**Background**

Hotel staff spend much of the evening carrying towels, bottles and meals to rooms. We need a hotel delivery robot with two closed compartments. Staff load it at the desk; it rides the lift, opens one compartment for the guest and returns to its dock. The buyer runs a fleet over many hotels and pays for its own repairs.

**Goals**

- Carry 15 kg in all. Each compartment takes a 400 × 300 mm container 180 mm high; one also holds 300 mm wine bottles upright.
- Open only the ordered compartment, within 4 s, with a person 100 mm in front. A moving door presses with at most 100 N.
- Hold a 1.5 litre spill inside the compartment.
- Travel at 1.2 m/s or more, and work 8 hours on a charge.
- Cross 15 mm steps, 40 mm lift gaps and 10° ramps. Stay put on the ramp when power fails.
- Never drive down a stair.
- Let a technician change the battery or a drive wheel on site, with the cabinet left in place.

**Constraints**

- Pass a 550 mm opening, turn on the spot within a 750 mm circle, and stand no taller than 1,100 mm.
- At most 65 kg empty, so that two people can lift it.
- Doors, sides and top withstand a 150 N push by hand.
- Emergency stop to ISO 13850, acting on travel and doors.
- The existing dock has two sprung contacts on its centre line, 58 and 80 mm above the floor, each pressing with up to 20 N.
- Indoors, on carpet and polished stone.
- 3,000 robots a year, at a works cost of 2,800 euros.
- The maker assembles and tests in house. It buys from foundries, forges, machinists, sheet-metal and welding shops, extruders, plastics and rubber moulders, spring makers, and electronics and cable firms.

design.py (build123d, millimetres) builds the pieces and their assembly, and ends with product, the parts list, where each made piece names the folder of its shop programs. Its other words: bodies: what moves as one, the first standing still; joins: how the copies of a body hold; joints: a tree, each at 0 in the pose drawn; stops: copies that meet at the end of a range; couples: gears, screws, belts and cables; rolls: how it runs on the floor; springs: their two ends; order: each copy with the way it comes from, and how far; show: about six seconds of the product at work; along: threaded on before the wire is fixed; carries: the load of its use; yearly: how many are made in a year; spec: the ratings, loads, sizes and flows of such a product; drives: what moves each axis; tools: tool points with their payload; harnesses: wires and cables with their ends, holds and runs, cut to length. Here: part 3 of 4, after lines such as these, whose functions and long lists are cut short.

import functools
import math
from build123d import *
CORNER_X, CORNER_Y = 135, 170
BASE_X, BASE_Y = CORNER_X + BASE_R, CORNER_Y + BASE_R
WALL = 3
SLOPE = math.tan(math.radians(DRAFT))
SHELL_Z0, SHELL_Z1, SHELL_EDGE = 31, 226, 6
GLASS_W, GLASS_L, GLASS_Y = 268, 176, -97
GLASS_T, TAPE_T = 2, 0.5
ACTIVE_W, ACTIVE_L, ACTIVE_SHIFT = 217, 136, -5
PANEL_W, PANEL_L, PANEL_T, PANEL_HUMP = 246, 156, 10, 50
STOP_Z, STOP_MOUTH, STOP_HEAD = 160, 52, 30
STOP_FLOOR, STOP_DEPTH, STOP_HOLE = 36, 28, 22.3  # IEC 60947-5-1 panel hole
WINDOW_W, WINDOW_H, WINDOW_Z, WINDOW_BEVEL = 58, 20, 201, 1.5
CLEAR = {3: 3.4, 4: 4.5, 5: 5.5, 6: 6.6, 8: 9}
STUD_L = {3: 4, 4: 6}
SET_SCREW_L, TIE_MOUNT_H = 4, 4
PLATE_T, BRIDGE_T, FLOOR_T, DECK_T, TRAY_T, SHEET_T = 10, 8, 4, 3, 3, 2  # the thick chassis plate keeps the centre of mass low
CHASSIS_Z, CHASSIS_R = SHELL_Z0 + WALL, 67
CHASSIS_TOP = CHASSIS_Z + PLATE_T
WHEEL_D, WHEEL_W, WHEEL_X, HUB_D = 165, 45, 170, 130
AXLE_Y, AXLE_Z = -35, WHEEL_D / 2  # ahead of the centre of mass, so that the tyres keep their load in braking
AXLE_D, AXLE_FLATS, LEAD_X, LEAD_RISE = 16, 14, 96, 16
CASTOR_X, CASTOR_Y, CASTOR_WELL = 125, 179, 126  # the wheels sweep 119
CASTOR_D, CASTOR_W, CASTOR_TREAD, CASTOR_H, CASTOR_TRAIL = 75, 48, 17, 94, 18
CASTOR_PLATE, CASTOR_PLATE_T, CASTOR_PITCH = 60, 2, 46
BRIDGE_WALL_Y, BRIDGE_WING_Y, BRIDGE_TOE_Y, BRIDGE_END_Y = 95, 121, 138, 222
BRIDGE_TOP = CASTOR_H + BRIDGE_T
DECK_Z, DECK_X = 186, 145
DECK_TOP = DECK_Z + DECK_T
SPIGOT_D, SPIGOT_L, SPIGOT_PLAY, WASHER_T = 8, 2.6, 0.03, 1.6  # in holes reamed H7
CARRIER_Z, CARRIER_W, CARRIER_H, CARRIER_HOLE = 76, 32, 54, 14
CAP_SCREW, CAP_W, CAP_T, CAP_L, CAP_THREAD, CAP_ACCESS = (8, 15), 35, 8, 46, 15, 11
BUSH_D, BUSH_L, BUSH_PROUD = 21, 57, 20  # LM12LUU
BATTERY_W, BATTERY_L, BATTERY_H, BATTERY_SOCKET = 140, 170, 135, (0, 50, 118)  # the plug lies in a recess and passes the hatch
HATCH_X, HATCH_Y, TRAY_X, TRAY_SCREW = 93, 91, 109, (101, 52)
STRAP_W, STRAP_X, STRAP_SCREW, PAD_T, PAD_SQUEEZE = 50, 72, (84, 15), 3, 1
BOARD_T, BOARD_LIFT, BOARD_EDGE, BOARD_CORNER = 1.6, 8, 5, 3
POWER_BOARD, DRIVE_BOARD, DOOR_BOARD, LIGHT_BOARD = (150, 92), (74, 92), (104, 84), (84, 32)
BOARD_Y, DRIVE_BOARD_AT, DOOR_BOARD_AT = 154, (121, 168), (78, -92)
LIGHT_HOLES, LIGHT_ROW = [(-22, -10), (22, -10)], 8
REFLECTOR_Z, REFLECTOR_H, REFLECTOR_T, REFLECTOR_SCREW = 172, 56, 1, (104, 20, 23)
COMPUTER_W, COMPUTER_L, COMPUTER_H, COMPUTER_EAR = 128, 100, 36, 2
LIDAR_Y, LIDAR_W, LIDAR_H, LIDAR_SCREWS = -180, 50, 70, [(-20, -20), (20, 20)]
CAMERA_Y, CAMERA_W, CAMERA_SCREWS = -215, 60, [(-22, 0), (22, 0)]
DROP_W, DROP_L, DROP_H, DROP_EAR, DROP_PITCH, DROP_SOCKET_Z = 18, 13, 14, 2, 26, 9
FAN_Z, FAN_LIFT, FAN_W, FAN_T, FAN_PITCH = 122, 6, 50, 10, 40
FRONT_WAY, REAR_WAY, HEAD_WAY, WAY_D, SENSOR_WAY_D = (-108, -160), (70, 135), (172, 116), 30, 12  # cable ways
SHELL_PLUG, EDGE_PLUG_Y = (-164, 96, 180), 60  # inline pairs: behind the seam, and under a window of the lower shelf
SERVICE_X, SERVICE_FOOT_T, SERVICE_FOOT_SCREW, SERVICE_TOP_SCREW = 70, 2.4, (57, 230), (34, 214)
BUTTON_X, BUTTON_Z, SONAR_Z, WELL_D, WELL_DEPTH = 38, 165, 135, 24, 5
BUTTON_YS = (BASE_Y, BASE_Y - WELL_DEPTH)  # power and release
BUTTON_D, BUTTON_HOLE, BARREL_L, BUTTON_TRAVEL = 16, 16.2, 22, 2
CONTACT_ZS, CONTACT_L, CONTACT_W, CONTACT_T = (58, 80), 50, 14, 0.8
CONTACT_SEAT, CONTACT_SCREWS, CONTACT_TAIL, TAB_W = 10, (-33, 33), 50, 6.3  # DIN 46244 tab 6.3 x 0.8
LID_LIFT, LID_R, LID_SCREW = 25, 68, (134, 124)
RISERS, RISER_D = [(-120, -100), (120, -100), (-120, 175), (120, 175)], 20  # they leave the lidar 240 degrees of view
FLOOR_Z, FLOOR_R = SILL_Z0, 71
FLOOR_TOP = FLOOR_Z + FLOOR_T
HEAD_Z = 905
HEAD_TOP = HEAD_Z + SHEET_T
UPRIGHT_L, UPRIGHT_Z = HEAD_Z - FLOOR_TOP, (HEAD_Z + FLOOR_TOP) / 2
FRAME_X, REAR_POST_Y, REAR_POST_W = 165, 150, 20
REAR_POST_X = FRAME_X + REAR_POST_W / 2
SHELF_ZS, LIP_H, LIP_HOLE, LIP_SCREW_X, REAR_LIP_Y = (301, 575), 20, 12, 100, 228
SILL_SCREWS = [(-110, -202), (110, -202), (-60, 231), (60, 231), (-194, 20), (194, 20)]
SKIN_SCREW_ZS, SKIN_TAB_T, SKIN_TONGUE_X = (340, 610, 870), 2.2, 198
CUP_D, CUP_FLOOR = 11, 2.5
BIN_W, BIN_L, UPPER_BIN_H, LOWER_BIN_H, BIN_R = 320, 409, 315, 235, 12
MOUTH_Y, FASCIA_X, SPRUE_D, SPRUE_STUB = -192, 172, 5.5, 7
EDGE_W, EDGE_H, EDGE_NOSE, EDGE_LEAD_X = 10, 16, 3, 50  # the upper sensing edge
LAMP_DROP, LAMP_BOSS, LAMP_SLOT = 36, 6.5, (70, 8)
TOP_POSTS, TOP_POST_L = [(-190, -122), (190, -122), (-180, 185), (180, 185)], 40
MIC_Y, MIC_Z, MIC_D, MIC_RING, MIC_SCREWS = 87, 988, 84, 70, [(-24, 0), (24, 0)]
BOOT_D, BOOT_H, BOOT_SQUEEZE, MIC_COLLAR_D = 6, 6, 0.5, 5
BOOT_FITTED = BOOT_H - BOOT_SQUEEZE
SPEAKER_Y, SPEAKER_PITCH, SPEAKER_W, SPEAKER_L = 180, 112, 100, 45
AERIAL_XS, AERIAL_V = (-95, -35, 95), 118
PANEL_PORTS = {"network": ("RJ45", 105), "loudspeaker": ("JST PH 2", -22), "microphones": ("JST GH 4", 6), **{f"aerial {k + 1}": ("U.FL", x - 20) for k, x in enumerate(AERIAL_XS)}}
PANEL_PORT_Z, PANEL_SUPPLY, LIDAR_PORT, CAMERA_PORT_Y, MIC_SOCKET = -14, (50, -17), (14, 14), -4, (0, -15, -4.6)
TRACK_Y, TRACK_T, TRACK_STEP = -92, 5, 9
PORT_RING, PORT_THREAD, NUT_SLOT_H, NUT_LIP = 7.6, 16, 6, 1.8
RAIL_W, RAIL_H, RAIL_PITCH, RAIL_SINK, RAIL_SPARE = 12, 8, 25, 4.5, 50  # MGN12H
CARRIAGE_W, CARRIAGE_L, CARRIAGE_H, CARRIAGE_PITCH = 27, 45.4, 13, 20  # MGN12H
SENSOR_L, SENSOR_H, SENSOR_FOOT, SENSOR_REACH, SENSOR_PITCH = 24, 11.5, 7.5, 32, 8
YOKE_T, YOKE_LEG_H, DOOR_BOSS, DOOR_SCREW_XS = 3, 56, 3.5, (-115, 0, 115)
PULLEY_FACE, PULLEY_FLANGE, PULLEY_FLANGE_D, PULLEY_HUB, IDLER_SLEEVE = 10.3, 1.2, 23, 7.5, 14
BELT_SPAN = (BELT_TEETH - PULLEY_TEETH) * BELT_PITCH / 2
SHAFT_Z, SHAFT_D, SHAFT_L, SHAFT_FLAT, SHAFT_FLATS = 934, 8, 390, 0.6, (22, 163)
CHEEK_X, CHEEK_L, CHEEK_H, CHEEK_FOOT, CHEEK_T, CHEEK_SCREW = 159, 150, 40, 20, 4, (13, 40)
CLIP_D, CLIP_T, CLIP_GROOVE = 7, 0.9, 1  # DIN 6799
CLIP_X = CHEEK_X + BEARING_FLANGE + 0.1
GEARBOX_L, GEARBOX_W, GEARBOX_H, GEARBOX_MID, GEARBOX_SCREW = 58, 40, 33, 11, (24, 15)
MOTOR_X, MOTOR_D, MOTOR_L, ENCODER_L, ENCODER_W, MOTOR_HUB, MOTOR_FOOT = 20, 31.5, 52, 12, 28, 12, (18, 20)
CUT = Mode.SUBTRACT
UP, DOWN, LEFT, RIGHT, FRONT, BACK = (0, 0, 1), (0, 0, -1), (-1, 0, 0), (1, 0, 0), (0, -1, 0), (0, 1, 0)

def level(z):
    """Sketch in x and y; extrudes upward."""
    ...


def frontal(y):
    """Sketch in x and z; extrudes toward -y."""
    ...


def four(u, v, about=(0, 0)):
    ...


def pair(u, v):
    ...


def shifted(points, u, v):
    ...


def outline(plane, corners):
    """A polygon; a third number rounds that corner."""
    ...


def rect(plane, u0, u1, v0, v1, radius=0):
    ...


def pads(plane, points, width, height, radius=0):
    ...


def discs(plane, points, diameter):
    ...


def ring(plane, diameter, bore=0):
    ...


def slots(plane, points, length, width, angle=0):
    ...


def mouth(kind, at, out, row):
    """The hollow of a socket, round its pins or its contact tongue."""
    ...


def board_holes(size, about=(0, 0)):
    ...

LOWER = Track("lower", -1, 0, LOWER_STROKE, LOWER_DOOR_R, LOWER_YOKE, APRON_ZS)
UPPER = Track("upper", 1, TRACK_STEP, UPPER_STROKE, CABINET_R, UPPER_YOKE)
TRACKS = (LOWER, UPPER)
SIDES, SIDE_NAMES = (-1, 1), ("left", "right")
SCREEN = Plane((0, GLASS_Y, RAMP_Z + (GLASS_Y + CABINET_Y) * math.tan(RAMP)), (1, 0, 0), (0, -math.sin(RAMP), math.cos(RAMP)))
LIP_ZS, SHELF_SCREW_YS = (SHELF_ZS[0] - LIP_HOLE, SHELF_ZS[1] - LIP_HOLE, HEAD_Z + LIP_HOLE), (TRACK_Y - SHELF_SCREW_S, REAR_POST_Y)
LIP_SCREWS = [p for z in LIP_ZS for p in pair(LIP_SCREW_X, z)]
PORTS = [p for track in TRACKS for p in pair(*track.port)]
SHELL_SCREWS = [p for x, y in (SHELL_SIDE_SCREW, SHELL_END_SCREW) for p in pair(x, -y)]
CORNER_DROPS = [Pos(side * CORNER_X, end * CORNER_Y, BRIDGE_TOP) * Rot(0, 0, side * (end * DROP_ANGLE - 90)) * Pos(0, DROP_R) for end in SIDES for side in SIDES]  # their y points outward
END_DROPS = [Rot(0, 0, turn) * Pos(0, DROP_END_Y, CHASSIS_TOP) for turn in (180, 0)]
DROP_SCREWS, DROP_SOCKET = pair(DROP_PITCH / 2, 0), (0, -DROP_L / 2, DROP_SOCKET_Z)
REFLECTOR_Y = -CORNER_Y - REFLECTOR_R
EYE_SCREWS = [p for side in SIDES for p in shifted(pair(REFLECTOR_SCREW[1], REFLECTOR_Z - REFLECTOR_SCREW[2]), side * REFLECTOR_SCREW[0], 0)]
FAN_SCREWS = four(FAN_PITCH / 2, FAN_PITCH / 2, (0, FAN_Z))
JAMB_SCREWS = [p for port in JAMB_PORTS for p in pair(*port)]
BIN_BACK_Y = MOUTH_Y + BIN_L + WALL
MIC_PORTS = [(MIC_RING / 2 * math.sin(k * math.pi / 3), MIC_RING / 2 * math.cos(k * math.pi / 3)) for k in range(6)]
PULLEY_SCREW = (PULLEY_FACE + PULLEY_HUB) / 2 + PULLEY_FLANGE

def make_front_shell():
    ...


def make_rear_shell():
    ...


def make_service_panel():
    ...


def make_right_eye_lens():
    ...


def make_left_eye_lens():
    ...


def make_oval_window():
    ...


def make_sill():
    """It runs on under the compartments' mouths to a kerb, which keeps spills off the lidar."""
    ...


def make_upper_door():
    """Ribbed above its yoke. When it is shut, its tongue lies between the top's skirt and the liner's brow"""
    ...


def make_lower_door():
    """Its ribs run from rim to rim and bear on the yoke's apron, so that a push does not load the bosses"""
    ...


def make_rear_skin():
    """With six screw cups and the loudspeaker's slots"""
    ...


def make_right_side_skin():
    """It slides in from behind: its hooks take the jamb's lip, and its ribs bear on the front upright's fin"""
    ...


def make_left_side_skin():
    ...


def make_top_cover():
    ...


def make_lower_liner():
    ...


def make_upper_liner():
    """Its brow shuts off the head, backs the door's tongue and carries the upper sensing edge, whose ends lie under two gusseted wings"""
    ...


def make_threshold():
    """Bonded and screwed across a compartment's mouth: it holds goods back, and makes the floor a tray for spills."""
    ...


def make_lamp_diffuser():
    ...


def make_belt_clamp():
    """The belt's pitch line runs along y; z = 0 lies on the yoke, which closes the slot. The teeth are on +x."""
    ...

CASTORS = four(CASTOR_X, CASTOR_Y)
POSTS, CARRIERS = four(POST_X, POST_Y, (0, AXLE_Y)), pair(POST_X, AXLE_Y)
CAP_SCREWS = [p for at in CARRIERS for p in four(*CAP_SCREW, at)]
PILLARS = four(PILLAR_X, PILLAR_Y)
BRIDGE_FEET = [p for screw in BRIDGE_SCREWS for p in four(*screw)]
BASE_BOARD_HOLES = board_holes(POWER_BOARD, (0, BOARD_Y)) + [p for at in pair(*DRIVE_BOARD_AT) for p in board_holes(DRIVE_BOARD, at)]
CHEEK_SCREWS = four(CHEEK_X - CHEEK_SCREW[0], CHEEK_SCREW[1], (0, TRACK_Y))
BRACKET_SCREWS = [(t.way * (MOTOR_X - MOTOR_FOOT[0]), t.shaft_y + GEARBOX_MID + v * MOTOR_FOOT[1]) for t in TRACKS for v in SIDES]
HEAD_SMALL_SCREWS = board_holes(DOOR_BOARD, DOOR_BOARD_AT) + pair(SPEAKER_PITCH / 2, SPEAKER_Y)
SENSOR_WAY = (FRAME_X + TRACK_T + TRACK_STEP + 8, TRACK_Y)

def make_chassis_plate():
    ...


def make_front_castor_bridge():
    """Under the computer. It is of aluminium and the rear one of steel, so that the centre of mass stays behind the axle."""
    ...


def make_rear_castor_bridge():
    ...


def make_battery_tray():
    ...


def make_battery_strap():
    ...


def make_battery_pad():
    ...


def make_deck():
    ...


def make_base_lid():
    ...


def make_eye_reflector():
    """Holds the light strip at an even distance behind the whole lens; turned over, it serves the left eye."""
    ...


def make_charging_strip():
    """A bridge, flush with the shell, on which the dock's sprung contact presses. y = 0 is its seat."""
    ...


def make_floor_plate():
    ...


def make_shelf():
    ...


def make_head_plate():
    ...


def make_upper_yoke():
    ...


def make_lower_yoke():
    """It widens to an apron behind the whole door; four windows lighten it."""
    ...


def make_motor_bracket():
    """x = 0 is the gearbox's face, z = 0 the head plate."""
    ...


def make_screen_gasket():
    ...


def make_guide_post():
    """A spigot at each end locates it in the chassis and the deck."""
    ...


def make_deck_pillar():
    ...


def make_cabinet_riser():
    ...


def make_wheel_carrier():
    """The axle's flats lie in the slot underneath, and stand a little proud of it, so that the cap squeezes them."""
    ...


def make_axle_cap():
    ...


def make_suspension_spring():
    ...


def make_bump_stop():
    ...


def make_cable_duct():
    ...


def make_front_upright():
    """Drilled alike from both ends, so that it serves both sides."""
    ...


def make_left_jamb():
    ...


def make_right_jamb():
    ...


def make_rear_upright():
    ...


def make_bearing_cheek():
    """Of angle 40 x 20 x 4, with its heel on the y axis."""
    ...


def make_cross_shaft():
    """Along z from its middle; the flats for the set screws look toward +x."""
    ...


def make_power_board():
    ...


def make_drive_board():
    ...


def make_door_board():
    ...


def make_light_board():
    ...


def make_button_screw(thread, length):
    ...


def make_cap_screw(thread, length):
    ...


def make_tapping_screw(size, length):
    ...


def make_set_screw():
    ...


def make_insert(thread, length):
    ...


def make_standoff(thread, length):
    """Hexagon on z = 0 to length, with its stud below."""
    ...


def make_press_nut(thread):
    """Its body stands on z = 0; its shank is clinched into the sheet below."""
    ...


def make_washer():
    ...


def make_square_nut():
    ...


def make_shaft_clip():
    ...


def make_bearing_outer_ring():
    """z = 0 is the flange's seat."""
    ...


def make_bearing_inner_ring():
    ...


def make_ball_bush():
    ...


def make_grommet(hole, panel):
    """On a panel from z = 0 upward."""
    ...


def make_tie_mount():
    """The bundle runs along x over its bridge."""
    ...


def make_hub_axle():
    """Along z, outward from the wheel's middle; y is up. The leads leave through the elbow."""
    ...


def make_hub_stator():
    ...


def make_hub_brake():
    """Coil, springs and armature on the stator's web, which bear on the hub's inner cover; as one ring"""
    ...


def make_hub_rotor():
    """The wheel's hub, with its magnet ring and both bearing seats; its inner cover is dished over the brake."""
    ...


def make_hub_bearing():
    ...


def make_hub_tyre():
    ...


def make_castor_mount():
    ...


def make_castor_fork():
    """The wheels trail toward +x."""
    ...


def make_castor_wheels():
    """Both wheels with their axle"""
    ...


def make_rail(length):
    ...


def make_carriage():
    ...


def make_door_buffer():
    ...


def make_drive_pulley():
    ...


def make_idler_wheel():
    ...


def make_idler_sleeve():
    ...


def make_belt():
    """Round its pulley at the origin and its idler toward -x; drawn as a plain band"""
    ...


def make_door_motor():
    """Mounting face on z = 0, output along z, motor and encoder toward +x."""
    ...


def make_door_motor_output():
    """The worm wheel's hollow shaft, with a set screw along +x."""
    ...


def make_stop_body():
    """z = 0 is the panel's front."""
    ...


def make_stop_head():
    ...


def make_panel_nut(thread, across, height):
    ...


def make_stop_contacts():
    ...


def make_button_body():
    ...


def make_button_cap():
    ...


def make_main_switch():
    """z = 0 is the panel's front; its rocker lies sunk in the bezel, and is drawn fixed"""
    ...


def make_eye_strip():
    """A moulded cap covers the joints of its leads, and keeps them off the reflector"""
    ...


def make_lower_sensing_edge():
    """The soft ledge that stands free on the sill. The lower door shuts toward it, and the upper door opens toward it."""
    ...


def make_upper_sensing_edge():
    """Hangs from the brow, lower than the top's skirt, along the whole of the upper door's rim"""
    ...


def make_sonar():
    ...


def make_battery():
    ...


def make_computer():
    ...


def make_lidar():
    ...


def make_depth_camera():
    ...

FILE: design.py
def make_drop_sensor():
    """It looks down along its z axis."""
    with BuildPart() as sensor:
        extrude(slots(level(0), [(0, 0)], DROP_PITCH + 8, 8), DROP_EAR)
        extrude(pads(level(0), [(0, 0)], DROP_W, DROP_L, 2), DROP_H)
        extrude(discs(level(0), DROP_SCREWS, CLEAR[3]), DROP_EAR, mode=CUT)
        add(mouth("JST PH 3", DROP_SOCKET, FRONT, RIGHT), mode=CUT)
    return sensor.part


def make_end_sensor():
    """Senses the yoke over its end toward -x; the lead leaves toward +x."""
    with BuildPart() as sensor:
        extrude(pads(level(0), [(0, 0)], SENSOR_L, 8, 1), SENSOR_FOOT)
        extrude(rect(level(0), -SENSOR_L / 2, -4, -4, 4, 1), SENSOR_H)
        extrude(discs(level(0), [(0, 0), (SENSOR_PITCH, 0)], 3.2), SENSOR_FOOT, mode=CUT)
    return sensor.part


def make_fan_frame():
    with BuildPart() as frame:
        extrude(pads(level(0), [(0, 0)], FAN_W, FAN_W, 4), FAN_T)
        extrude(ring(level(0), FAN_W - 3), FAN_T, mode=CUT)
        for u, v in ((FAN_W, 3), (3, FAN_W)):
            extrude(pads(level(0), [(0, 0)], u, v), 1.5)
        extrude(ring(level(0), 22), 1.5)
        extrude(ring(level(0), 6), FAN_T - 2)
        extrude(discs(level(0), four(FAN_PITCH / 2, FAN_PITCH / 2), CLEAR[3]), FAN_T, mode=CUT)
    return frame.part


def make_fan_rotor():
    with BuildPart() as rotor:
        for k in range(7):
            extrude(outline(Plane.YZ.rotated((0, 0, k * 360 / 7)).offset(8), [(-5, 2.5), (-3.6, 2.5), (5, 9), (3.6, 9)]), 14)
        extrude(ring(level(1.8), 22), FAN_T - 2.3)
        extrude(ring(level(0), 6.2), FAN_T - 1.8, mode=CUT)
    return rotor.part


def make_touch_panel():
    """Black-bordered glass with the display's computer behind it. z = 0 is the glass's face."""
    with BuildPart() as panel:
        extrude(pads(level(0), [(0, 0)], GLASS_W, GLASS_L, 2), -GLASS_T)
        extrude(pads(level(-GLASS_T), [(0, 0)], PANEL_W, PANEL_L, 3), -PANEL_T)
        extrude(rect(level(-GLASS_T), -PANEL_W / 2, PANEL_W / 2, PANEL_L / 2 - PANEL_HUMP, PANEL_L / 2, 3), -2 * PANEL_T)
        extrude(pads(level(0), [(0, ACTIVE_SHIFT)], ACTIVE_W, ACTIVE_L), -GLASS_T, mode=CUT)
        add([mouth(kind, (x, PANEL_L / 2, PANEL_PORT_Z), BACK, RIGHT) for kind, x in PANEL_PORTS.values()], mode=CUT)
        add(mouth("JST XH 4", (PANEL_SUPPLY[0], PANEL_L / 2 - PANEL_HUMP, PANEL_SUPPLY[1]), FRONT, RIGHT), mode=CUT)
    return panel.part


def make_display():
    with BuildPart() as display:
        extrude(pads(level(0), [(0, ACTIVE_SHIFT)], ACTIVE_W, ACTIVE_L), -GLASS_T)
    return display.part


def make_microphone_array():
    with BuildPart() as array:
        extrude(ring(level(0), MIC_D), -BOARD_T)
        extrude(discs(level(0), MIC_PORTS, BOOT_D), BOOT_FITTED)  # microphones in rubber boots, squeezed by the top cover's collars
        extrude(pads(level(-BOARD_T), [(0, 0)], 30, 30, 2), -6)
        extrude(discs(level(0), MIC_SCREWS, 3.2), -BOARD_T, mode=CUT)
        add(mouth("JST GH 4", MIC_SOCKET, FRONT, RIGHT), mode=CUT)
    return array.part


def make_loudspeaker():
    with BuildPart() as box:
        extrude(pads(level(0), [(0, 0)], SPEAKER_W, SPEAKER_L, 5), 21)
        extrude(slots(level(0), [(0, 0)], SPEAKER_PITCH + 10, 12), 3)
        extrude(slots(level(21), [(0, 0)], SPEAKER_W - 14, 35), -4, taper=50, mode=CUT)
        extrude(discs(level(0), pair(SPEAKER_PITCH / 2, 0), CLEAR[3]), 3, mode=CUT)
    return box.part


def make_aerial():
    with BuildPart() as aerial:
        extrude(pads(level(0), [(0, 0)], 42, 14, 1), -1)
    return aerial.part


# ---------------------------------------------------------------- where the copies stand

HOME, TURNED = Location(), Rot(0, 0, 180)


def seat(origin, z_way, x_way=None):
    return Location(Plane(origin, x_way, z_way))


def on(plane, points):
    return [plane.location * Pos(*p) for p in points]


def under(plane, points):
    return [place * Rot(180, 0, 0) for place in on(plane, points)]


def outward(side, x, points, x_way=UP):
    """On a side face, at (y, z), with the piece's z pointing out."""
    return [seat((side * x, *p), (side, 0, 0), x_way) for p in points]


DOOR_SIDES = [(track, side) for track in TRACKS for side in SIDES]
BOARD_Z, DOOR_BOARD_Z, LID_Z, IDLER_Z = BRIDGE_TOP + BOARD_LIFT, HEAD_TOP + BOARD_LIFT, DECK_TOP + LID_LIFT, SHAFT_Z - BELT_SPAN
CAP_Z, SET_SCREW_Z = AXLE_Z - AXLE_FLATS / 2 - CAP_T, SHAFT_Z + SHAFT_D / 2 - SHAFT_FLAT + SET_SCREW_L
CONTACT_Y, STOP_Y = BASE_Y - CONTACT_SEAT, STOP_DEPTH - BASE_Y
LAMP_ZS = [z + height - LAMP_DROP for z, height in zip(SHELF_ZS, (LOWER_BIN_H, UPPER_BIN_H))]
HUBS = [seat((side * WHEEL_X, AXLE_Y, AXLE_Z), (side, 0, 0), (0, side, 0)) for side in SIDES]
SWIVELS = [Pos(x, y, CASTOR_H) * Rot(0, 0, 90) for x, y in CASTORS]
STOP = [seat((0, STOP_Y, STOP_Z), FRONT, RIGHT)]
BUTTONS = [p for side, y in zip(SIDES, BUTTON_YS) for p in under(frontal(y), [(side * BUTTON_X, BUTTON_Z)])]
SONARS = under(frontal(BASE_Y), pair(BUTTON_X, SONAR_Z))
FAN_Y = BASE_Y - WALL - FAN_LIFT
EYES = [Pos(0, 0, REFLECTOR_Z) * Rot(0, turn, 0) for turn in (180, 0)]
LIGHTS = on(frontal(BIN_BACK_Y + LAMP_BOSS + BOARD_T), [(0, z) for z in LAMP_ZS])
BEARINGS = [p for t, s in DOOR_SIDES for p in outward(s, CHEEK_X, [(t.shaft_y, SHAFT_Z)])]
POST_FACE = REAR_POST_Y - REAR_POST_W / 2
TIES = {  # tie mounts: on what, where, which way they face, which way the bundle runs
    **{f"{name} way {k + 1}": ("Deck-1", (side * 80, y, DECK_Z), DOWN, BACK) for side, name in zip(SIDES, SIDE_NAMES) for k, y in enumerate((60, -60))},
    "shell way": ("Deck-1", (-128, SHELL_PLUG[1], DECK_Z), DOWN, RIGHT),
    **{f"{name} corner": ("Deck-1", (side * 105, 198, DECK_Z), DOWN, RIGHT) for side, name in zip(SIDES, SIDE_NAMES)},
    **{f"chin {k + 1}": ("Front shell-1", (x, WALL - BASE_Y, 120), BACK, RIGHT) for k, x in enumerate((30, -110))},
    **{f"flank {k + 1}": ("Front shell-1", (WALL - BASE_X - y * SLOPE, y, z), (1, SLOPE, 0), (-SLOPE, 1, 0)) for k, (y, z) in enumerate(((-158, 125), (-105, 198), (-15, 198)))},
    **{f"{name} motor": ("Deck-1", (side * LEAD_X, AXLE_Y + 78, DECK_Z), DOWN, BACK) for side, name in zip(SIDES, SIDE_NAMES)},
    **{f"computer {k + 1}": ("Navigation computer-1", (-50, y, BRIDGE_TOP + COMPUTER_H), UP, BACK) for k, y in enumerate((-140, -180))},
    "lidar": ("Deck-1", (-82, -164, DECK_TOP), UP, RIGHT),
    "camera": ("Deck-1", (-104, -188, DECK_TOP), UP, BACK),
    "drop": ("Navigation computer-1", (15, -BOARD_Y - COMPUTER_L / 2, BRIDGE_TOP + 22), FRONT, RIGHT),
    **{f"{name} wing": ("Front castor bridge-1", (side * CORNER_X, -CASTOR_Y, BRIDGE_TOP), UP, RIGHT) for side, name in zip(SIDES, SIDE_NAMES)},
    **{f"{name} end": ("Chassis plate-1", (22, end * 200, CHASSIS_TOP), UP, RIGHT) for end, name in zip(SIDES, ("front", "rear"))},
    "floor": ("Floor plate-1", (122, REAR_WAY[1], FLOOR_TOP), UP, RIGHT),
    **{f"sill {k + 1}": ("Floor plate-1", (EDGE_LEAD_X, y, FLOOR_TOP), UP, BACK) for k, y in enumerate((-125, 20))},
    "brow": ("Head plate-1", (EDGE_LEAD_X, LOWER.shaft_y, HEAD_TOP), UP, BACK),
    **{f"post {k + 1}": ("Rear upright-2", (REAR_POST_X, POST_FACE, z), FRONT, UP) for k, z in enumerate(range(330, 880, 130))},
    "head": ("Head plate-1", (130, 25, HEAD_TOP), UP, BACK),
    "shaft": ("Head plate-1", (74, UPPER.shaft_y, HEAD_TOP), UP, BACK),
    "encoder": ("Head plate-1", (26, 88, HEAD_TOP), UP, RIGHT),
    "window": ("Head plate-1", (114, 85, HEAD_TOP), UP, BACK),
    "lamps": ("Head plate-1", (74, 200, HEAD_TOP), UP, BACK),
    "loudspeaker": ("Head plate-1", (-24, 85, HEAD_TOP), UP, BACK),
    "liner": ("Upper liner-1", (60, BIN_BACK_Y, 610), BACK, UP),
    **{f"{name} edge": (f"{name.title()} castor bridge-1", (45, end * BRIDGE_END_Y, CASTOR_H + BRIDGE_T / 2), (0, end, 0), UP) for end, name in zip(SIDES, ("front", "rear"))},
}

PLACES = {
    "Chassis plate": [Pos(0, 0, CHASSIS_Z)],
    "Front castor bridge": [TURNED * Pos(0, 0, CHASSIS_TOP)], "Rear castor bridge": [Pos(0, 0, CHASSIS_TOP)],
    "Bridge screw": under(level(CHASSIS_Z), BRIDGE_FEET),
    "Shell standoff": under(level(CASTOR_H), SHELL_SCREWS[:2]),
    "Castor mount": SWIVELS, "Castor fork": SWIVELS, "Castor wheels": SWIVELS,
    "Castor screw": under(level(CASTOR_H - CASTOR_PLATE_T), [p for at in CASTORS for p in four(CASTOR_PITCH / 2, CASTOR_PITCH / 2, at)]),
    "Guide post": on(level(CHASSIS_TOP - SPIGOT_L), POSTS),
    "Post washer": under(level(CHASSIS_Z), POSTS) + on(level(DECK_TOP), POSTS),
    "Post screw": under(level(CHASSIS_Z - WASHER_T), POSTS),
    "Deck pillar": on(level(BRIDGE_TOP), PILLARS),
    "Pillar screw": under(level(CASTOR_H), PILLARS),
    "Bump stop": on(level(CHASSIS_TOP), POSTS) + under(level(DECK_Z), POSTS),
    "Wheel carrier": on(level(CARRIER_Z), CARRIERS),
    "Ball bush": on(level(CARRIER_Z + CARRIER_H + BUSH_PROUD - BUSH_L), POSTS),
    "Suspension spring": on(level(CARRIER_Z + CARRIER_H), POSTS),
    "Axle cap": on(level(CAP_Z), CARRIERS),
    "Cap screw": under(level(CAP_Z), CAP_SCREWS),
    "Hub motor axle": HUBS, "Hub motor stator": HUBS, "Hub motor brake": HUBS, "Hub motor rotor": HUBS, "Hub motor tyre": HUBS,

    "Hub motor bearing": [hub * Pos(0, 0, z) for hub in HUBS for z in (3 - WHEEL_W / 2, WHEEL_W / 2 - 13)],
    "Battery tray": [Pos(0, 0, CHASSIS_Z - TRAY_T)],
    "Battery": [Pos(0, 0, CHASSIS_Z)],
    "Battery pad": [Pos(0, 0, CHASSIS_Z + BATTERY_H)],
    "Battery strap": [Pos(0, 0, CHASSIS_Z)],
    "Strap screw": on(level(CHASSIS_Z + SHEET_T), four(*STRAP_SCREW)),
    "Tray screw": under(level(CHASSIS_Z - TRAY_T), four(*TRAY_SCREW)),
    "Drop sensor": CORNER_DROPS + END_DROPS,
    "Drop sensor screw": [place * Pos(*p, DROP_EAR) for place in CORNER_DROPS + END_DROPS for p in DROP_SCREWS],
    "Navigation computer": [Pos(0, -BOARD_Y, BRIDGE_TOP)],
    "Computer screw": on(level(BRIDGE_TOP + COMPUTER_EAR), board_holes(POWER_BOARD, (0, -BOARD_Y))),
    "Board standoff": on(level(BRIDGE_TOP), BASE_BOARD_HOLES) + on(level(HEAD_TOP), board_holes(DOOR_BOARD, DOOR_BOARD_AT)),
    "Board screw": on(level(BOARD_Z + BOARD_T), BASE_BOARD_HOLES) + on(level(DOOR_BOARD_Z + BOARD_T), board_holes(DOOR_BOARD, DOOR_BOARD_AT)),
    "Power board": [Pos(0, BOARD_Y, BOARD_Z)],
    "Drive board": on(level(BOARD_Z), pair(*DRIVE_BOARD_AT)),
    "Door board": on(level(DOOR_BOARD_Z), [DOOR_BOARD_AT]),
    "Deck": [Pos(0, 0, DECK_Z)],
    "Deck screw": on(level(DECK_TOP + WASHER_T), POSTS) + on(level(DECK_TOP), PILLARS),
    "Deck grommet": on(level(DECK_Z), [FRONT_WAY, REAR_WAY]),
    "Cabinet riser": on(level(DECK_TOP), RISERS),
    "Riser screw": under(level(DECK_Z), RISERS) + on(level(FLOOR_TOP), RISERS),
    "Lidar": [Pos(0, LIDAR_Y, DECK_TOP)],
    "Depth camera": [Pos(0, CAMERA_Y, DECK_TOP)],
    "Sensor screw": under(level(DECK_Z), shifted(LIDAR_SCREWS, 0, LIDAR_Y) + shifted(CAMERA_SCREWS, 0, CAMERA_Y)),
    "Fan frame": on(frontal(FAN_Y), [(0, FAN_Z)]), "Fan rotor": on(frontal(FAN_Y), [(0, FAN_Z)]),
    "Fan screw": on(frontal(FAN_Y - FAN_T), FAN_SCREWS),
    "Lid standoff": on(level(DECK_TOP), four(*LID_SCREW)),
    "Base lid": [Pos(0, 0, LID_Z)],
    "Lid screw": on(level(LID_Z + SHEET_T), four(*LID_SCREW)),
    "Cable duct": on(level(DECK_TOP), [REAR_WAY]),
    "Front shell": [HOME], "Left eye lens": [HOME], "Right eye lens": [HOME], "Rear shell": [TURNED],
    "Shell screw": [turn * place for turn in (HOME, TURNED) for place in under(level(SHELL_Z0), SHELL_SCREWS)],
    "Oval window": on(frontal(WALL - BASE_Y), [(0, WINDOW_Z)]),
    "Stop button body": STOP, "Stop button head": STOP, "Stop button nut": STOP, "Stop button contacts": STOP,
    "Eye reflector": EYES, "Eye strip": EYES,
    "Reflector screw": under(frontal(REFLECTOR_Y + REFLECTOR_T), EYE_SCREWS),
    "Light board": LIGHTS,
    "Light screw": [board * place for board in LIGHTS for place in under(level(0), LIGHT_HOLES)],
    "Service panel": [TURNED],
    "Service panel screw": on(level(CHASSIS_TOP + SERVICE_FOOT_T), pair(*SERVICE_FOOT_SCREW)) + on(level(DECK_TOP + SERVICE_FOOT_T), pair(*SERVICE_TOP_SCREW)),
    "Main switch": under(frontal(BASE_Y), [(0, BUTTON_Z)]),
    "Push button body": BUTTONS[:1], "Push button cap": BUTTONS[:1], "Release button body": BUTTONS[1:], "Release button cap": BUTTONS[1:],
    "Sonar": SONARS, "Panel nut": BUTTONS + SONARS,
    "Charging strip": [Pos(0, CONTACT_Y, z) * TURNED for z in CONTACT_ZS],
    "Strip screw": on(frontal(CONTACT_Y - CONTACT_T), [(-x, z) for z in CONTACT_ZS for x in CONTACT_SCREWS]),
    "Floor plate": [Pos(0, 0, FLOOR_Z)],
    "Floor grommet": on(level(FLOOR_Z), [REAR_WAY]),
    "Sill": [HOME],
    "Sill screw": under(level(FLOOR_Z), SILL_SCREWS),
    "Front upright": [Pos(side * FRAME_X, TRACK_Y, UPRIGHT_Z) * Rot(0, 90 - 90 * side, 0) for side in SIDES],
    "Rear upright": on(level(FLOOR_TOP), pair(REAR_POST_X, REAR_POST_Y)),
    "Left jamb": [HOME], "Right jamb": [HOME],
    "Jamb screw": under(level(FLOOR_Z), JAMB_SCREWS) + on(level(HEAD_TOP), JAMB_SCREWS),
    "Front upright screw": under(level(FLOOR_Z), PORTS) + on(level(HEAD_TOP), PORTS),
    "Rear upright screw": under(level(FLOOR_Z), pair(REAR_POST_X, REAR_POST_Y)) + on(level(HEAD_TOP), pair(REAR_POST_X, REAR_POST_Y)),
    "Shelf": [Pos(0, 0, z - SHEET_T) for z in SHELF_ZS],
    "Lip press nut": [p for z in LIP_ZS for p in under(frontal(MOUTH_Y + WALL + SHEET_T), pair(LIP_SCREW_X, z)) + on(frontal(REAR_LIP_Y - SHEET_T), pair(LIP_SCREW_X, z))],
    "Shelf press nut": [p for z in SHELF_ZS for s in SIDES for p in outward(-s, SHEET_T - FRAME_X, [(y, z - LIP_HOLE) for y in SHELF_SCREW_YS])],
    "Shelf front screw": [p for z in SHELF_ZS for s in SIDES for p in outward(s, LOWER.seat_x, [(SHELF_SCREW_YS[0], z - LIP_HOLE)])],
    "Shelf rear screw": [p for z in SHELF_ZS for s in SIDES for p in outward(s, FRAME_X + REAR_POST_W, [(REAR_POST_Y, z - LIP_HOLE)])],
    "Head plate": [Pos(0, 0, HEAD_Z)],
    "Drive press nut": under(level(HEAD_Z), CHEEK_SCREWS + BRACKET_SCREWS),
    "Board press nut": under(level(HEAD_Z), HEAD_SMALL_SCREWS),
    "Head grommet": on(level(HEAD_Z), [HEAD_WAY]),
    "Sensor grommet": on(level(HEAD_Z), [SENSOR_WAY]),
    "Lower rail": [p for s in SIDES for p in outward(s, LOWER.seat_x, [(LOWER.rail_y, UPRIGHT_Z)])],
    "Upper rail": [p for s in SIDES for p in outward(s, UPPER.seat_x, [(UPPER.rail_y, UPRIGHT_Z)])],
    "Lower carriage": [p for s in SIDES for p in outward(s, LOWER.seat_x, [(LOWER.rail_y, LOWER.shut_z)])],
    "Upper carriage": [p for s in SIDES for p in outward(s, UPPER.seat_x, [(UPPER.rail_y, UPPER.shut_z)])],
    "Rail screw": [p for t, s in DOOR_SIDES for p in outward(s, t.seat_x + RAIL_H - RAIL_SINK, [(t.rail_y, z) for z in t.rail_zs])],
    "Door buffer": [p for t, s in DOOR_SIDES for p in outward(s, t.seat_x, [(t.rail_y, z) for z in t.buffer_zs])],
    "End sensor": [p for t in TRACKS for z, way in zip(t.sensor_zs, (DOWN, UP)) for p in outward(1, t.seat_x, [(t.sensor_y, z)], way)],
    "End sensor screw": [p for t in TRACKS for p in outward(1, t.seat_x + SENSOR_FOOT, [(t.sensor_y, z) for z in t.sensor_screw_zs])],
    "Idler nut": [p for t, s in DOOR_SIDES for p in outward(s, FRAME_X + t.step + NUT_SLOT_H - NUT_LIP, [(t.shaft_y, IDLER_Z)])],
    "Idler sleeve": [p for t, s in DOOR_SIDES for p in outward(s, t.belt_x - IDLER_SLEEVE / 2, [(t.shaft_y, IDLER_Z)])],
    "Idler wheel": [p for t, s in DOOR_SIDES for p in outward(s, t.belt_x, [(t.shaft_y, IDLER_Z)])],
    "Idler screw": [p for t, s in DOOR_SIDES for p in outward(s, t.belt_x + IDLER_SLEEVE / 2, [(t.shaft_y, IDLER_Z)])],
    "Bearing cheek": [Pos(side * CHEEK_X, TRACK_Y, HEAD_TOP) * turn for side, turn in zip(SIDES, (HOME, TURNED))],
    "Cheek screw": on(level(HEAD_TOP + CHEEK_T), CHEEK_SCREWS),
    "Bearing outer ring": BEARINGS, "Bearing inner ring": BEARINGS,
    "Motor bracket": [Pos(t.way * MOTOR_X, t.shaft_y + GEARBOX_MID, HEAD_TOP) * turn for t, turn in zip(TRACKS, (HOME, TURNED))],
    "Bracket screw": on(level(HEAD_TOP + SHEET_T), BRACKET_SCREWS),
    "Door motor": [p for t in TRACKS for p in outward(-t.way, -MOTOR_X, [(t.shaft_y, SHAFT_Z)], BACK)],
    "Door motor output": [p for t in TRACKS for p in outward(-t.way, -MOTOR_X, [(t.shaft_y, SHAFT_Z)])],
    "Motor screw": [p for t in TRACKS for p in outward(-t.way, SHEET_T - MOTOR_X, four(*GEARBOX_SCREW, (t.shaft_y + GEARBOX_MID, SHAFT_Z)))],
    "Cross shaft": outward(1, 0, [(t.shaft_y, SHAFT_Z) for t in TRACKS]),
    "Shaft clip": [p for t, s in DOOR_SIDES for p in outward(s, CLIP_X, [(t.shaft_y, SHAFT_Z)], DOWN)],
    "Drive pulley": [p for t, s in DOOR_SIDES for p in outward(s, t.belt_x, [(t.shaft_y, SHAFT_Z)])],
    "Set screw": on(level(SET_SCREW_Z), [(x, t.shaft_y) for t in TRACKS for x in (PULLEY_SCREW - t.belt_x, t.way * (MOTOR_X - MOTOR_HUB + 4), t.belt_x - PULLEY_SCREW)]),
    "Belt": [p for t, s in DOOR_SIDES for p in outward(s, t.belt_x, [(t.shaft_y, SHAFT_Z)])],
    "Belt clamp": [p for t, s in DOOR_SIDES for p in outward(s, t.yoke_x, [(t.strand_y, t.shut_z)], (0, t.way, 0))],
    "Clamp screw": [p for t, s in DOOR_SIDES for p in outward(s, t.yoke_x + YOKE_T, t.clamp_screws(s))],
    "Carriage screw": [p for t, s in DOOR_SIDES for p in outward(s, t.yoke_x + YOKE_T, t.carriage_screws)],
    "Lower yoke": [HOME], "Upper yoke": [HOME], "Lower door": [HOME], "Upper door": [HOME],
    "Door insert": [p for t in TRACKS for p in under(frontal(t.boss_y), t.door_screws)],
    "Door screw": [p for t in TRACKS for p in under(frontal(t.boss_y + YOKE_T), t.door_screws)],
    "Lower liner": [Pos(0, 0, SHELF_ZS[0])], "Upper liner": [Pos(0, 0, SHELF_ZS[1])],
    "Threshold": on(frontal(MOUTH_Y), [(0, z) for z in SHELF_ZS]),
    "Threshold screw": on(frontal(MOUTH_Y - WALL), LIP_SCREWS[:4]),
    "Liner screw": on(frontal(MOUTH_Y), LIP_SCREWS[4:]),
    "Lower sensing edge": [HOME], "Upper sensing edge": [HOME],
    "Lamp diffuser": under(frontal(BIN_BACK_Y), [(0, z + LIGHT_ROW) for z in LAMP_ZS]),
    "Left side skin": [HOME], "Right side skin": [HOME], "Rear skin": [TURNED], "Top cover": [HOME],
    "Side skin screw": under(frontal(POST_FACE + REAR_POST_W + SKIN_TAB_T), [p for z in SKIN_SCREW_ZS for p in pair(REAR_POST_X, z)]),
    "Rear skin screw": under(frontal(REAR_LIP_Y + CUP_FLOOR), LIP_SCREWS),
    "Top insert": under(level(HEAD_TOP + TOP_POST_L), TOP_POSTS), "Top standoff": under(level(HEAD_TOP + TOP_POST_L), TOP_POSTS),
    "Top screw": under(level(HEAD_Z), TOP_POSTS),
    "Screen gasket": [SCREEN.offset(-GLASS_T - TAPE_T).location],
    "Touch panel": [SCREEN.location], "Display": [SCREEN.location],
    "Aerial": on(SCREEN.offset(-WALL), [(x, AERIAL_V) for x in AERIAL_XS]),
    "Microphone array": [Pos(0, MIC_Y, MIC_Z)],
    "Microphone screw": under(level(MIC_Z - BOARD_T), shifted(MIC_SCREWS, 0, MIC_Y)),
    "Loudspeaker": [Pos(0, SPEAKER_Y, HEAD_TOP)],
    "Loudspeaker screw": on(level(HEAD_TOP + 3), pair(SPEAKER_PITCH / 2, SPEAKER_Y)),
    "Tie mount": [seat(*tie[1:]) for tie in TIES.values()],
}

SCREWS = {name: size for size, names in {  # the machine screws are bought with a nylon locking patch
    ("ISO7380", 3, 5): ["Strap screw"],
    ("ISO7380", 3, 6): ["Drop sensor screw", "Computer screw", "Board screw", "Lid screw", "Door screw", "Carriage screw", "Service panel screw"],
    ("ISO7380", 3, 8): ["Sensor screw", "Loudspeaker screw"],
    ("ISO7380", 3, 12): ["End sensor screw"],
    ("ISO7380", 4, 6): ["Bracket screw"],
    ("ISO7380", 4, 8): ["Shell screw", "Cheek screw", "Motor screw", "Liner screw", "Rear skin screw", "Top screw"],
    ("ISO7380", 4, 10): ["Shelf front screw"],
    ("ISO7380", 4, 12): ["Threshold screw"],
    ("ISO7380", 4, 16): ["Front upright screw", "Jamb screw"],
    ("ISO7380", 4, 18): ["Idler screw"],
    ("ISO7380", 4, 25): ["Shelf rear screw"],
    ("ISO7380", 5, 10): ["Castor screw", "Tray screw"],
    ("ISO7380", 5, 16): ["Rear upright screw"],
    ("ISO7380", 5, 20): ["Bridge screw"],
    ("ISO7380", 6, 16): ["Deck screw"],
    ("ISO7380", 6, 20): ["Post screw", "Pillar screw"],
    ("ISO7380", 8, 20): ["Riser screw"],
    ("ISO4762", 3, 8): ["Rail screw"],
    ("ISO4762", 6, 20): ["Cap screw"],
    ("TAPPING", 2.9, 8): ["Light screw", "Reflector screw", "Strip screw", "Microphone screw"],
    ("TAPPING", 2.9, 9.5): ["Clamp screw"],
    ("TAPPING", 2.9, 16): ["Fan screw"],
    ("TAPPING", 3.5, 13): ["Side skin screw"],
    ("TAPPING", 4.2, 16): ["Sill screw"],
}.items() for name in names}
GROMMETS = {"Deck grommet": (WAY_D, DECK_T), "Floor grommet": (WAY_D, FLOOR_T), "Head grommet": (WAY_D, SHEET_T), "Sensor grommet": (SENSOR_WAY_D, SHEET_T)}


def make_screw(kind, size, length):
    return {"ISO7380": make_button_screw, "ISO4762": make_cap_screw, "TAPPING": make_tapping_screw}[kind](size, length)


def copies(name, piece):
    return [place * piece for place in PLACES[name]]


if __name__ == "__main__":
    assembly = Compound(children=[
        *copies("Chassis plate", make_chassis_plate()),  # Chassis plate
        *copies("Front castor bridge", make_front_castor_bridge()),  # Front castor bridge
        *copies("Rear castor bridge", make_rear_castor_bridge()),  # Rear castor bridge
        *copies("Bridge screw", make_screw(*SCREWS["Bridge screw"])),  # Bridge screw
        *copies("Shell standoff", make_standoff(4, CASTOR_H - CHASSIS_Z)),  # Shell standoff
        *copies("Castor mount", make_castor_mount()),  # Castor mount
        *copies("Castor fork", make_castor_fork()),  # Castor fork
        *copies("Castor wheels", make_castor_wheels()),  # Castor wheels
        *copies("Castor screw", make_screw(*SCREWS["Castor screw"])),  # Castor screw
        *copies("Guide post", make_guide_post()),  # Guide post
        *copies("Post washer", make_washer()),  # Post washer
        *copies("Post screw", make_screw(*SCREWS["Post screw"])),  # Post screw
        *copies("Deck pillar", make_deck_pillar()),  # Deck pillar
        *copies("Pillar screw", make_screw(*SCREWS["Pillar screw"])),  # Pillar screw
        *copies("Bump stop", make_bump_stop()),  # Bump stop
        *copies("Wheel carrier", make_wheel_carrier()),  # Wheel carrier
        *copies("Ball bush", make_ball_bush()),  # Ball bush
        *copies("Suspension spring", make_suspension_spring()),  # Suspension spring
        *copies("Axle cap", make_axle_cap()),  # Axle cap
        *copies("Cap screw", make_screw(*SCREWS["Cap screw"])),  # Cap screw
        *copies("Hub motor axle", make_hub_axle()),  # Hub motor axle
        *copies("Hub motor stator", make_hub_stator()),  # Hub motor stator
        *copies("Hub motor brake", make_hub_brake()),  # Hub motor brake
        *copies("Hub motor rotor", make_hub_rotor()),  # Hub motor rotor
        *copies("Hub motor tyre", make_hub_tyre()),  # Hub motor tyre
        *copies("Hub motor bearing", make_hub_bearing()),  # Hub motor bearing
        *copies("Battery tray", make_battery_tray()),  # Battery tray
        *copies("Battery", make_battery()),  # Battery
        *copies("Battery pad", make_battery_pad()),  # Battery pad
        *copies("Battery strap", make_battery_strap()),  # Battery strap
        *copies("Strap screw", make_screw(*SCREWS["Strap screw"])),  # Strap screw
        *copies("Tray screw", make_screw(*SCREWS["Tray screw"])),  # Tray screw
        *copies("Drop sensor", make_drop_sensor()),  # Drop sensor
        *copies("Drop sensor screw", make_screw(*SCREWS["Drop sensor screw"])),  # Drop sensor screw
        *copies("Navigation computer", make_computer()),  # Navigation computer
        *copies("Computer screw", make_screw(*SCREWS["Computer screw"])),  # Computer screw
        *copies("Board standoff", make_standoff(3, BOARD_LIFT)),  # Board standoff
        *copies("Board screw", make_screw(*SCREWS["Board screw"])),  # Board screw
        *copies("Power board", make_power_board()),  # Power board
        *copies("Drive board", make_drive_board()),  # Drive board
        *copies("Door board", make_door_board()),  # Door board
        *copies("Deck", make_deck()),  # Deck
        *copies("Deck screw", make_screw(*SCREWS["Deck screw"])),  # Deck screw
        *copies("Deck grommet", make_grommet(*GROMMETS["Deck grommet"])),  # Deck grommet
        *copies("Cabinet riser", make_cabinet_riser()),  # Cabinet riser
        *copies("Riser screw", make_screw(*SCREWS["Riser screw"])),  # Riser screw
        *copies("Lidar", make_lidar()),  # Lidar
        *copies("Depth camera", make_depth_camera()),  # Depth camera
        *copies("Sensor screw", make_screw(*SCREWS["Sensor screw"])),  # Sensor screw
        *copies("Fan frame", make_fan_frame()),  # Fan frame
        *copies("Fan rotor", make_fan_rotor()),  # Fan rotor
        *copies("Fan screw", make_screw(*SCREWS["Fan screw"])),  # Fan screw
        *copies("Lid standoff", make_standoff(3, LID_LIFT)),  # Lid standoff
        *copies("Base lid", make_base_lid()),  # Base lid
        *copies("Lid screw", make_screw(*SCREWS["Lid screw"])),  # Lid screw
        *copies("Cable duct", make_cable_duct()),  # Cable duct
        *copies("Front shell", make_front_shell()),  # Front shell
        *copies("Left eye lens", make_left_eye_lens()),  # Left eye lens
        *copies("Right eye lens", make_right_eye_lens()),  # Right eye lens
        *copies("Rear shell", make_rear_shell()),  # Rear shell
        *copies("Shell screw", make_screw(*SCREWS["Shell screw"])),  # Shell screw
        *copies("Oval window", make_oval_window()),  # Oval window
        *copies("Stop button body", make_stop_body()),  # Stop button body
        *copies("Stop button head", make_stop_head()),  # Stop button head
        *copies("Stop button nut", make_panel_nut(22, 27, 6)),  # Stop button nut
        *copies("Stop button contacts", make_stop_contacts()),  # Stop button contacts
        *copies("Eye reflector", make_eye_reflector()),  # Eye reflector
        *copies("Eye strip", make_eye_strip()),  # Eye strip
        *copies("Reflector screw", make_screw(*SCREWS["Reflector screw"])),  # Reflector screw
        *copies("Light board", make_light_board()),  # Light board
        *copies("Light screw", make_screw(*SCREWS["Light screw"])),  # Light screw
        *copies("Service panel", make_service_panel()),  # Service panel
        *copies("Service panel screw", make_screw(*SCREWS["Service panel screw"])),  # Service panel screw
        *copies("Main switch", make_main_switch()),  # Main switch
        *copies("Push button body", make_button_body()),  # Push button body
        *copies("Push button cap", make_button_cap()),  # Push button cap
        *copies("Release button body", make_button_body()),  # Release button body
        *copies("Release button cap", make_button_cap()),  # Release button cap
        *copies("Sonar", make_sonar()),  # Sonar
        *copies("Panel nut", make_panel_nut(BUTTON_D, 19, 3)),  # Panel nut
        *copies("Charging strip", make_charging_strip()),  # Charging strip
        *copies("Strip screw", make_screw(*SCREWS["Strip screw"])),  # Strip screw
        *copies("Floor plate", make_floor_plate()),  # Floor plate
        *copies("Floor grommet", make_grommet(*GROMMETS["Floor grommet"])),  # Floor grommet
        *copies("Sill", make_sill()),  # Sill
        *copies("Sill screw", make_screw(*SCREWS["Sill screw"])),  # Sill screw
        *copies("Front upright", make_front_upright()),  # Front upright
        *copies("Rear upright", make_rear_upright()),  # Rear upright
        *copies("Left jamb", make_left_jamb()),  # Left jamb
        *copies("Right jamb", make_right_jamb()),  # Right jamb
        *copies("Jamb screw", make_screw(*SCREWS["Jamb screw"])),  # Jamb screw
        *copies("Front upright screw", make_screw(*SCREWS["Front upright screw"])),  # Front upright screw
        *copies("Rear upright screw", make_screw(*SCREWS["Rear upright screw"])),  # Rear upright screw
        *copies("Shelf", make_shelf()),  # Shelf
        *copies("Lip press nut", make_press_nut(4)),  # Lip press nut
        *copies("Shelf press nut", make_press_nut(4)),  # Shelf press nut
        *copies("Shelf front screw", make_screw(*SCREWS["Shelf front screw"])),  # Shelf front screw
        *copies("Shelf rear screw", make_screw(*SCREWS["Shelf rear screw"])),  # Shelf rear screw
        *copies("Head plate", make_head_plate()),  # Head plate
        *copies("Drive press nut", make_press_nut(4)),  # Drive press nut
        *copies("Board press nut", make_press_nut(3)),  # Board press nut
        *copies("Head grommet", make_grommet(*GROMMETS["Head grommet"])),  # Head grommet
        *copies("Sensor grommet", make_grommet(*GROMMETS["Sensor grommet"])),  # Sensor grommet
        *copies("Lower rail", make_rail(LOWER.rail_l)),  # Lower rail
        *copies("Upper rail", make_rail(UPPER.rail_l)),  # Upper rail
        *copies("Lower carriage", make_carriage()),  # Lower carriage
        *copies("Upper carriage", make_carriage()),  # Upper carriage
        *copies("Rail screw", make_screw(*SCREWS["Rail screw"])),  # Rail screw
        *copies("Door buffer", make_door_buffer()),  # Door buffer
        *copies("End sensor", make_end_sensor()),  # End sensor
        *copies("End sensor screw", make_screw(*SCREWS["End sensor screw"])),  # End sensor screw
        *copies("Idler nut", make_square_nut()),  # Idler nut
        *copies("Idler sleeve", make_idler_sleeve()),  # Idler sleeve
        *copies("Idler wheel", make_idler_wheel()),  # Idler wheel
        *copies("Idler screw", make_screw(*SCREWS["Idler screw"])),  # Idler screw
        *copies("Bearing cheek", make_bearing_cheek()),  # Bearing cheek
        *copies("Cheek screw", make_screw(*SCREWS["Cheek screw"])),  # Cheek screw
        *copies("Bearing outer ring", make_bearing_outer_ring()),  # Bearing outer ring
        *copies("Bearing inner ring", make_bearing_inner_ring()),  # Bearing inner ring
        *copies("Motor bracket", make_motor_bracket()),  # Motor bracket
        *copies("Bracket screw", make_screw(*SCREWS["Bracket screw"])),  # Bracket screw
        *copies("Door motor", make_door_motor()),  # Door motor
        *copies("Door motor output", make_door_motor_output()),  # Door motor output
        *copies("Motor screw", make_screw(*SCREWS["Motor screw"])),  # Motor screw
        *copies("Cross shaft", make_cross_shaft()),  # Cross shaft
        *copies("Shaft clip", make_shaft_clip()),  # Shaft clip
        *copies("Drive pulley", make_drive_pulley()),  # Drive pulley
        *copies("Set screw", make_set_screw()),  # Set screw
        *copies("Belt", make_belt()),  # Belt
        *copies("Belt clamp", make_belt_clamp()),  # Belt clamp
        *copies("Clamp screw", make_screw(*SCREWS["Clamp screw"])),  # Clamp screw
        *copies("Carriage screw", make_screw(*SCREWS["Carriage screw"])),  # Carriage screw
        *copies("Lower yoke", make_lower_yoke()),  # Lower yoke
        *copies("Upper yoke", make_upper_yoke()),  # Upper yoke
        *copies("Lower door", make_lower_door()),  # Lower door
        *copies("Upper door", make_upper_door()),  # Upper door
        *copies("Door insert", make_insert(3, 4)),  # Door insert
        *copies("Door screw", make_screw(*SCREWS["Door screw"])),  # Door screw
        *copies("Lower liner", make_lower_liner()),  # Lower liner
        *copies("Upper liner", make_upper_liner()),  # Upper liner
        *copies("Liner screw", make_screw(*SCREWS["Liner screw"])),  # Liner screw
        *copies("Threshold", make_threshold()),  # Threshold
        *copies("Threshold screw", make_screw(*SCREWS["Threshold screw"])),  # Threshold screw
        *copies("Lower sensing edge", make_lower_sensing_edge()),  # Lower sensing edge
        *copies("Upper sensing edge", make_upper_sensing_edge()),  # Upper sensing edge
        *copies("Lamp diffuser", make_lamp_diffuser()),  # Lamp diffuser
        *copies("Left side skin", make_left_side_skin()),  # Left side skin
        *copies("Right side skin", make_right_side_skin()),  # Right side skin
        *copies("Rear skin", make_rear_skin()),  # Rear skin
        *copies("Top cover", make_top_cover()),  # Top cover
        *copies("Side skin screw", make_screw(*SCREWS["Side skin screw"])),  # Side skin screw
        *copies("Rear skin screw", make_screw(*SCREWS["Rear skin screw"])),  # Rear skin screw
        *copies("Top insert", make_insert(4, 8)),  # Top insert
        *copies("Top standoff", make_standoff(4, TOP_POST_L)),  # Top standoff
        *copies("Top screw", make_screw(*SCREWS["Top screw"])),  # Top screw
        *copies("Screen gasket", make_screen_gasket()),  # Screen gasket
        *copies("Touch panel", make_touch_panel()),  # Touch panel
        *copies("Display", make_display()),  # Display
        *copies("Aerial", make_aerial()),  # Aerial
        *copies("Microphone array", make_microphone_array()),  # Microphone array
        *copies("Microphone screw", make_screw(*SCREWS["Microphone screw"])),  # Microphone screw
        *copies("Loudspeaker", make_loudspeaker()),  # Loudspeaker
        *copies("Loudspeaker screw", make_screw(*SCREWS["Loudspeaker screw"])),  # Loudspeaker screw
        *copies("Tie mount", make_tie_mount()),  # Tie mount
    ])


# ---------------------------------------------------------------- the product


def each(name, *numbers):
    """The names of a piece's copies: all, or those of these numbers."""
    return [f"{name}-{k}" for k in numbers or range(1, len(PLACES[name]) + 1)]


def share(k, parts, *names):
    """The k-th of so many equal shares of these pieces' copies."""
    return [copy for name in names for n in [len(PLACES[name]) // parts] for copy in each(name)[k * n:(k + 1) * n]]


def every(*names):
    return share(0, 1, *names)


def made(names, material, finish):
    return {name: {"folder": name.lower().replace(" ", "_"), "material": material, "finish": finish} for name in names}


def bought(what, material, finish, grams, threads=(), **more):
    return {"bought": what, "material": material, "finish": finish, "grams": grams, **({"threads": list(threads)} if threads else {}), **more}


def thread(d, start, end, male=False, pitch=None):
    return {"male": male, "d": d, "pitch": pitch or {3: 0.5, 4: 0.7}[d], "from": start, "to": end}


def tapped(d, points, z0, z1):
    return [thread(d, [*p, z0], [*p, z1]) for p in points]


def axial(d, z0, z1, male=False, pitch=None):
    return [thread(d, [0, 0, z0], [0, 0, z1], male, pitch)]


def standoff(d, length, grams):
    return bought(f"male-female hexagon standoff M{d} x {length} + {STUD_L[d]}", "brass", "brass", grams, axial(d, 0, -STUD_L[d], True) + axial(d, length, length - 2 * d))


def put(names, way, travel=30):
    return {"put": [names] if isinstance(names, str) else names, "from": way, "travel": travel}


def group(name, first, *steps):
    return {"group": name, "steps": [{"put": [first]}, *steps]}


WHITE = "#f4f1ec plastic"
HUB_MOTOR = "brushless hub servo motor 6.5 inch, 24 V 150 W, 6 N m, with Hall sensors, 4096-count encoder and spring-applied brake 24 V 6 N m"
CASTOR = "twin-wheel swivel castor 75, plate 60 x 60, 50 kg"
DOOR_MOTOR = "worm gear motor 24 V 15 W 100 rpm, 0.65 N m, 58 x 40, hollow shaft 8 mm, with Hall encoder"
STOP_BUTTON = "emergency stop button 22 mm, low 30 mm head, twist release, 2 NC, 3 A"
PUSH_BUTTON = "panel push button 16 mm, momentary, flush, 3 A, with plug"
RELEASE_BUTTON = "panel push button 16 mm, momentary (hold to release), flush, 3 A, with plug"
EDGE_CONTACT = "with two corner bends, contact with 8k2 end resistor, switching at 15 N and 2 mm, with lead"
IDLER = "toothed idler pulley HTD 3M, 20 teeth, 9 mm belt, on ball bearings, bore 4"
PANEL = "10.1 inch touch panel computer, 1280 x 800, 12 V 12 W, Wi-Fi and 4G"
FAN = "axial fan 50 x 50 x 10, 12 V 1 W"
RAILS = {t.name.title(): f"profile rail and carriage miniature 12, long, {t.rail_l} long, 3.72 kN" for t in TRACKS}

PIECES = {
    **made(["Top cover", "Upper door", "Lower door", "Left side skin", "Right side skin", "Rear skin", "Sill", "Base lid", "Threshold"], "ABS", WHITE),
    **made(["Front shell", "Rear shell"], "PC-ABS", WHITE),
    **made(["Service panel"], "PC-ABS V0", WHITE),
    **made(["Upper liner", "Lower liner"], "HIPS", "#d5d7da plastic"),
    **made(["Left eye lens", "Right eye lens"], "PC", "#cfe0ff plastic"),
    **made(["Oval window"], "PC", "clear blue"),
    **made(["Lamp diffuser"], "acrylic", "clear"),

    **made(["Belt clamp"], "PA6-GF30", "black plastic"),
    **made(["Cable duct"], "PVC", "grey plastic"),
    **made(["Chassis plate", "Rear castor bridge", "Deck"], "mild steel S235", "black powder coat"),
    **made(["Axle cap", "Battery tray"], "mild steel S235", "zinc steel"),
    **made(["Battery strap", "Motor bracket"], "steel DC01", "zinc steel"),
    **made(["Front castor bridge", "Floor plate", "Shelf", "Head plate", "Upper yoke", "Lower yoke"], "aluminium 5052-H32", "aluminium"),
    **made(["Eye reflector"], "aluminium 5052-H32", "white powder coat"),
    **made(["Left jamb", "Right jamb"], "aluminium 6063-T6", "white powder coat"),
    **made(["Front upright", "Rear upright"], "aluminium 6063-T6", "black anodised aluminium"),
    **made(["Wheel carrier", "Bearing cheek", "Deck pillar", "Cabinet riser"], "aluminium 6061-T6", "aluminium"),
    **made(["Guide post"], "hardened shaft steel", "ground steel"),
    **made(["Cross shaft"], "stainless steel 303", "stainless steel"),
    **made(["Suspension spring"], "spring steel", "blackened steel"),
    **made(["Bump stop"], "rubber NR", "black rubber"),
    **made(["Battery pad", "Screen gasket"], "foam", "black foam"),
    **made(["Charging strip"], "phosphor bronze", "nickel"),
    **made(["Power board", "Drive board", "Door board"], "FR4", "green"),
    **made(["Light board"], "FR4", "white"),
    **{name: {"bought": f"{kind} {'' if kind == 'TAPPING' else 'M'}{d}x{length}"} for name, (kind, d, length) in SCREWS.items()},
    "Set screw": {"bought": f"ISO4026 M3x{SET_SCREW_L}"},
    "Post washer": {"bought": "ISO7089 M6"},
    "Door insert": {"bought": "INSERT M3x4"},
    "Top insert": {"bought": "INSERT M4x8"},
    **{f"{name} press nut": {"bought": f"CLINCH M{d}"} for name, d in (("Lip", 4), ("Shelf", 4), ("Drive", 4), ("Board", 3))},
    "Shaft clip": {"bought": f"DIN6799 {CLIP_D}"},
    "Idler nut": bought("square nut DIN 562 M4", "steel", "zinc steel", 0.7, axial(4, 0, -2.2)),
    "Board standoff": standoff(3, BOARD_LIFT, 1.7), "Lid standoff": standoff(3, LID_LIFT, 5.4), "Top standoff": standoff(4, TOP_POST_L, 14),
    "Shell standoff": standoff(4, CASTOR_H - CHASSIS_Z, 21),
    "Hub motor axle": bought(HUB_MOTOR, "steel", "steel", 150),
    "Hub motor stator": bought(HUB_MOTOR, "electrical steel and copper", "copper", 1150),
    "Hub motor brake": bought(HUB_MOTOR, "steel and copper", "steel", 520),
    "Hub motor rotor": bought(HUB_MOTOR, "aluminium with steel and magnet ring", "dark grey paint", 1100),
    "Hub motor bearing": bought(HUB_MOTOR, "bearing steel", "ground steel", 39),
    "Hub motor tyre": bought(HUB_MOTOR, "rubber", "black rubber", 400),
    "Castor mount": bought(CASTOR, "steel", "zinc steel", 116),
    "Castor fork": bought(CASTOR, "PA6-GF30", "black plastic", 60),
    "Castor wheels": bought(CASTOR, "polyurethane", "grey plastic", 150),
    "Ball bush": bought("linear ball bush 12 x 21 x 57, long, 657 N", "bearing steel", "ground steel", 80),
    **{f"{name} rail": bought(what, "bearing steel", "ground steel", 205) for name, what in RAILS.items()},
    **{f"{name} carriage": bought(what, "bearing steel", "ground steel", 54, tapped(3, four(CARRIAGE_PITCH / 2, CARRIAGE_PITCH / 2), CARRIAGE_H, CARRIAGE_H - 3.5)) for name, what in RAILS.items()},
    "Door buffer": bought("rubber buffer 10 x 10 with M3 x 4 stud", "rubber", "black rubber", 1.5, axial(3, 0, -4, True)),
    "Bearing outer ring": bought("flanged ball bearing F688-2Z, 8 x 16 x 5", "bearing steel", "ground steel", 3),
    "Bearing inner ring": bought("flanged ball bearing F688-2Z, 8 x 16 x 5", "bearing steel", "ground steel", 1.5),
    "Door motor": bought(DOOR_MOTOR, "zinc alloy", "zinc", 400, tapped(4, four(*GEARBOX_SCREW, (GEARBOX_MID, 0)), 0, -7)),
    "Door motor output": bought(DOOR_MOTOR, "steel", "steel", 40, [thread(3, [SHAFT_D / 2, 0, MOTOR_HUB - 4], [8, 0, MOTOR_HUB - 4])]),
    "Drive pulley": bought("timing pulley HTD 3M, 20 teeth, 9 mm belt, bore 8", "aluminium 6061", "aluminium", 10, [thread(3, [SHAFT_D / 2, 0, -PULLEY_SCREW], [8, 0, -PULLEY_SCREW])]),
    "Idler sleeve": bought(IDLER, "steel", "steel", 6), "Idler wheel": bought(IDLER, "aluminium 6061", "aluminium", 7),
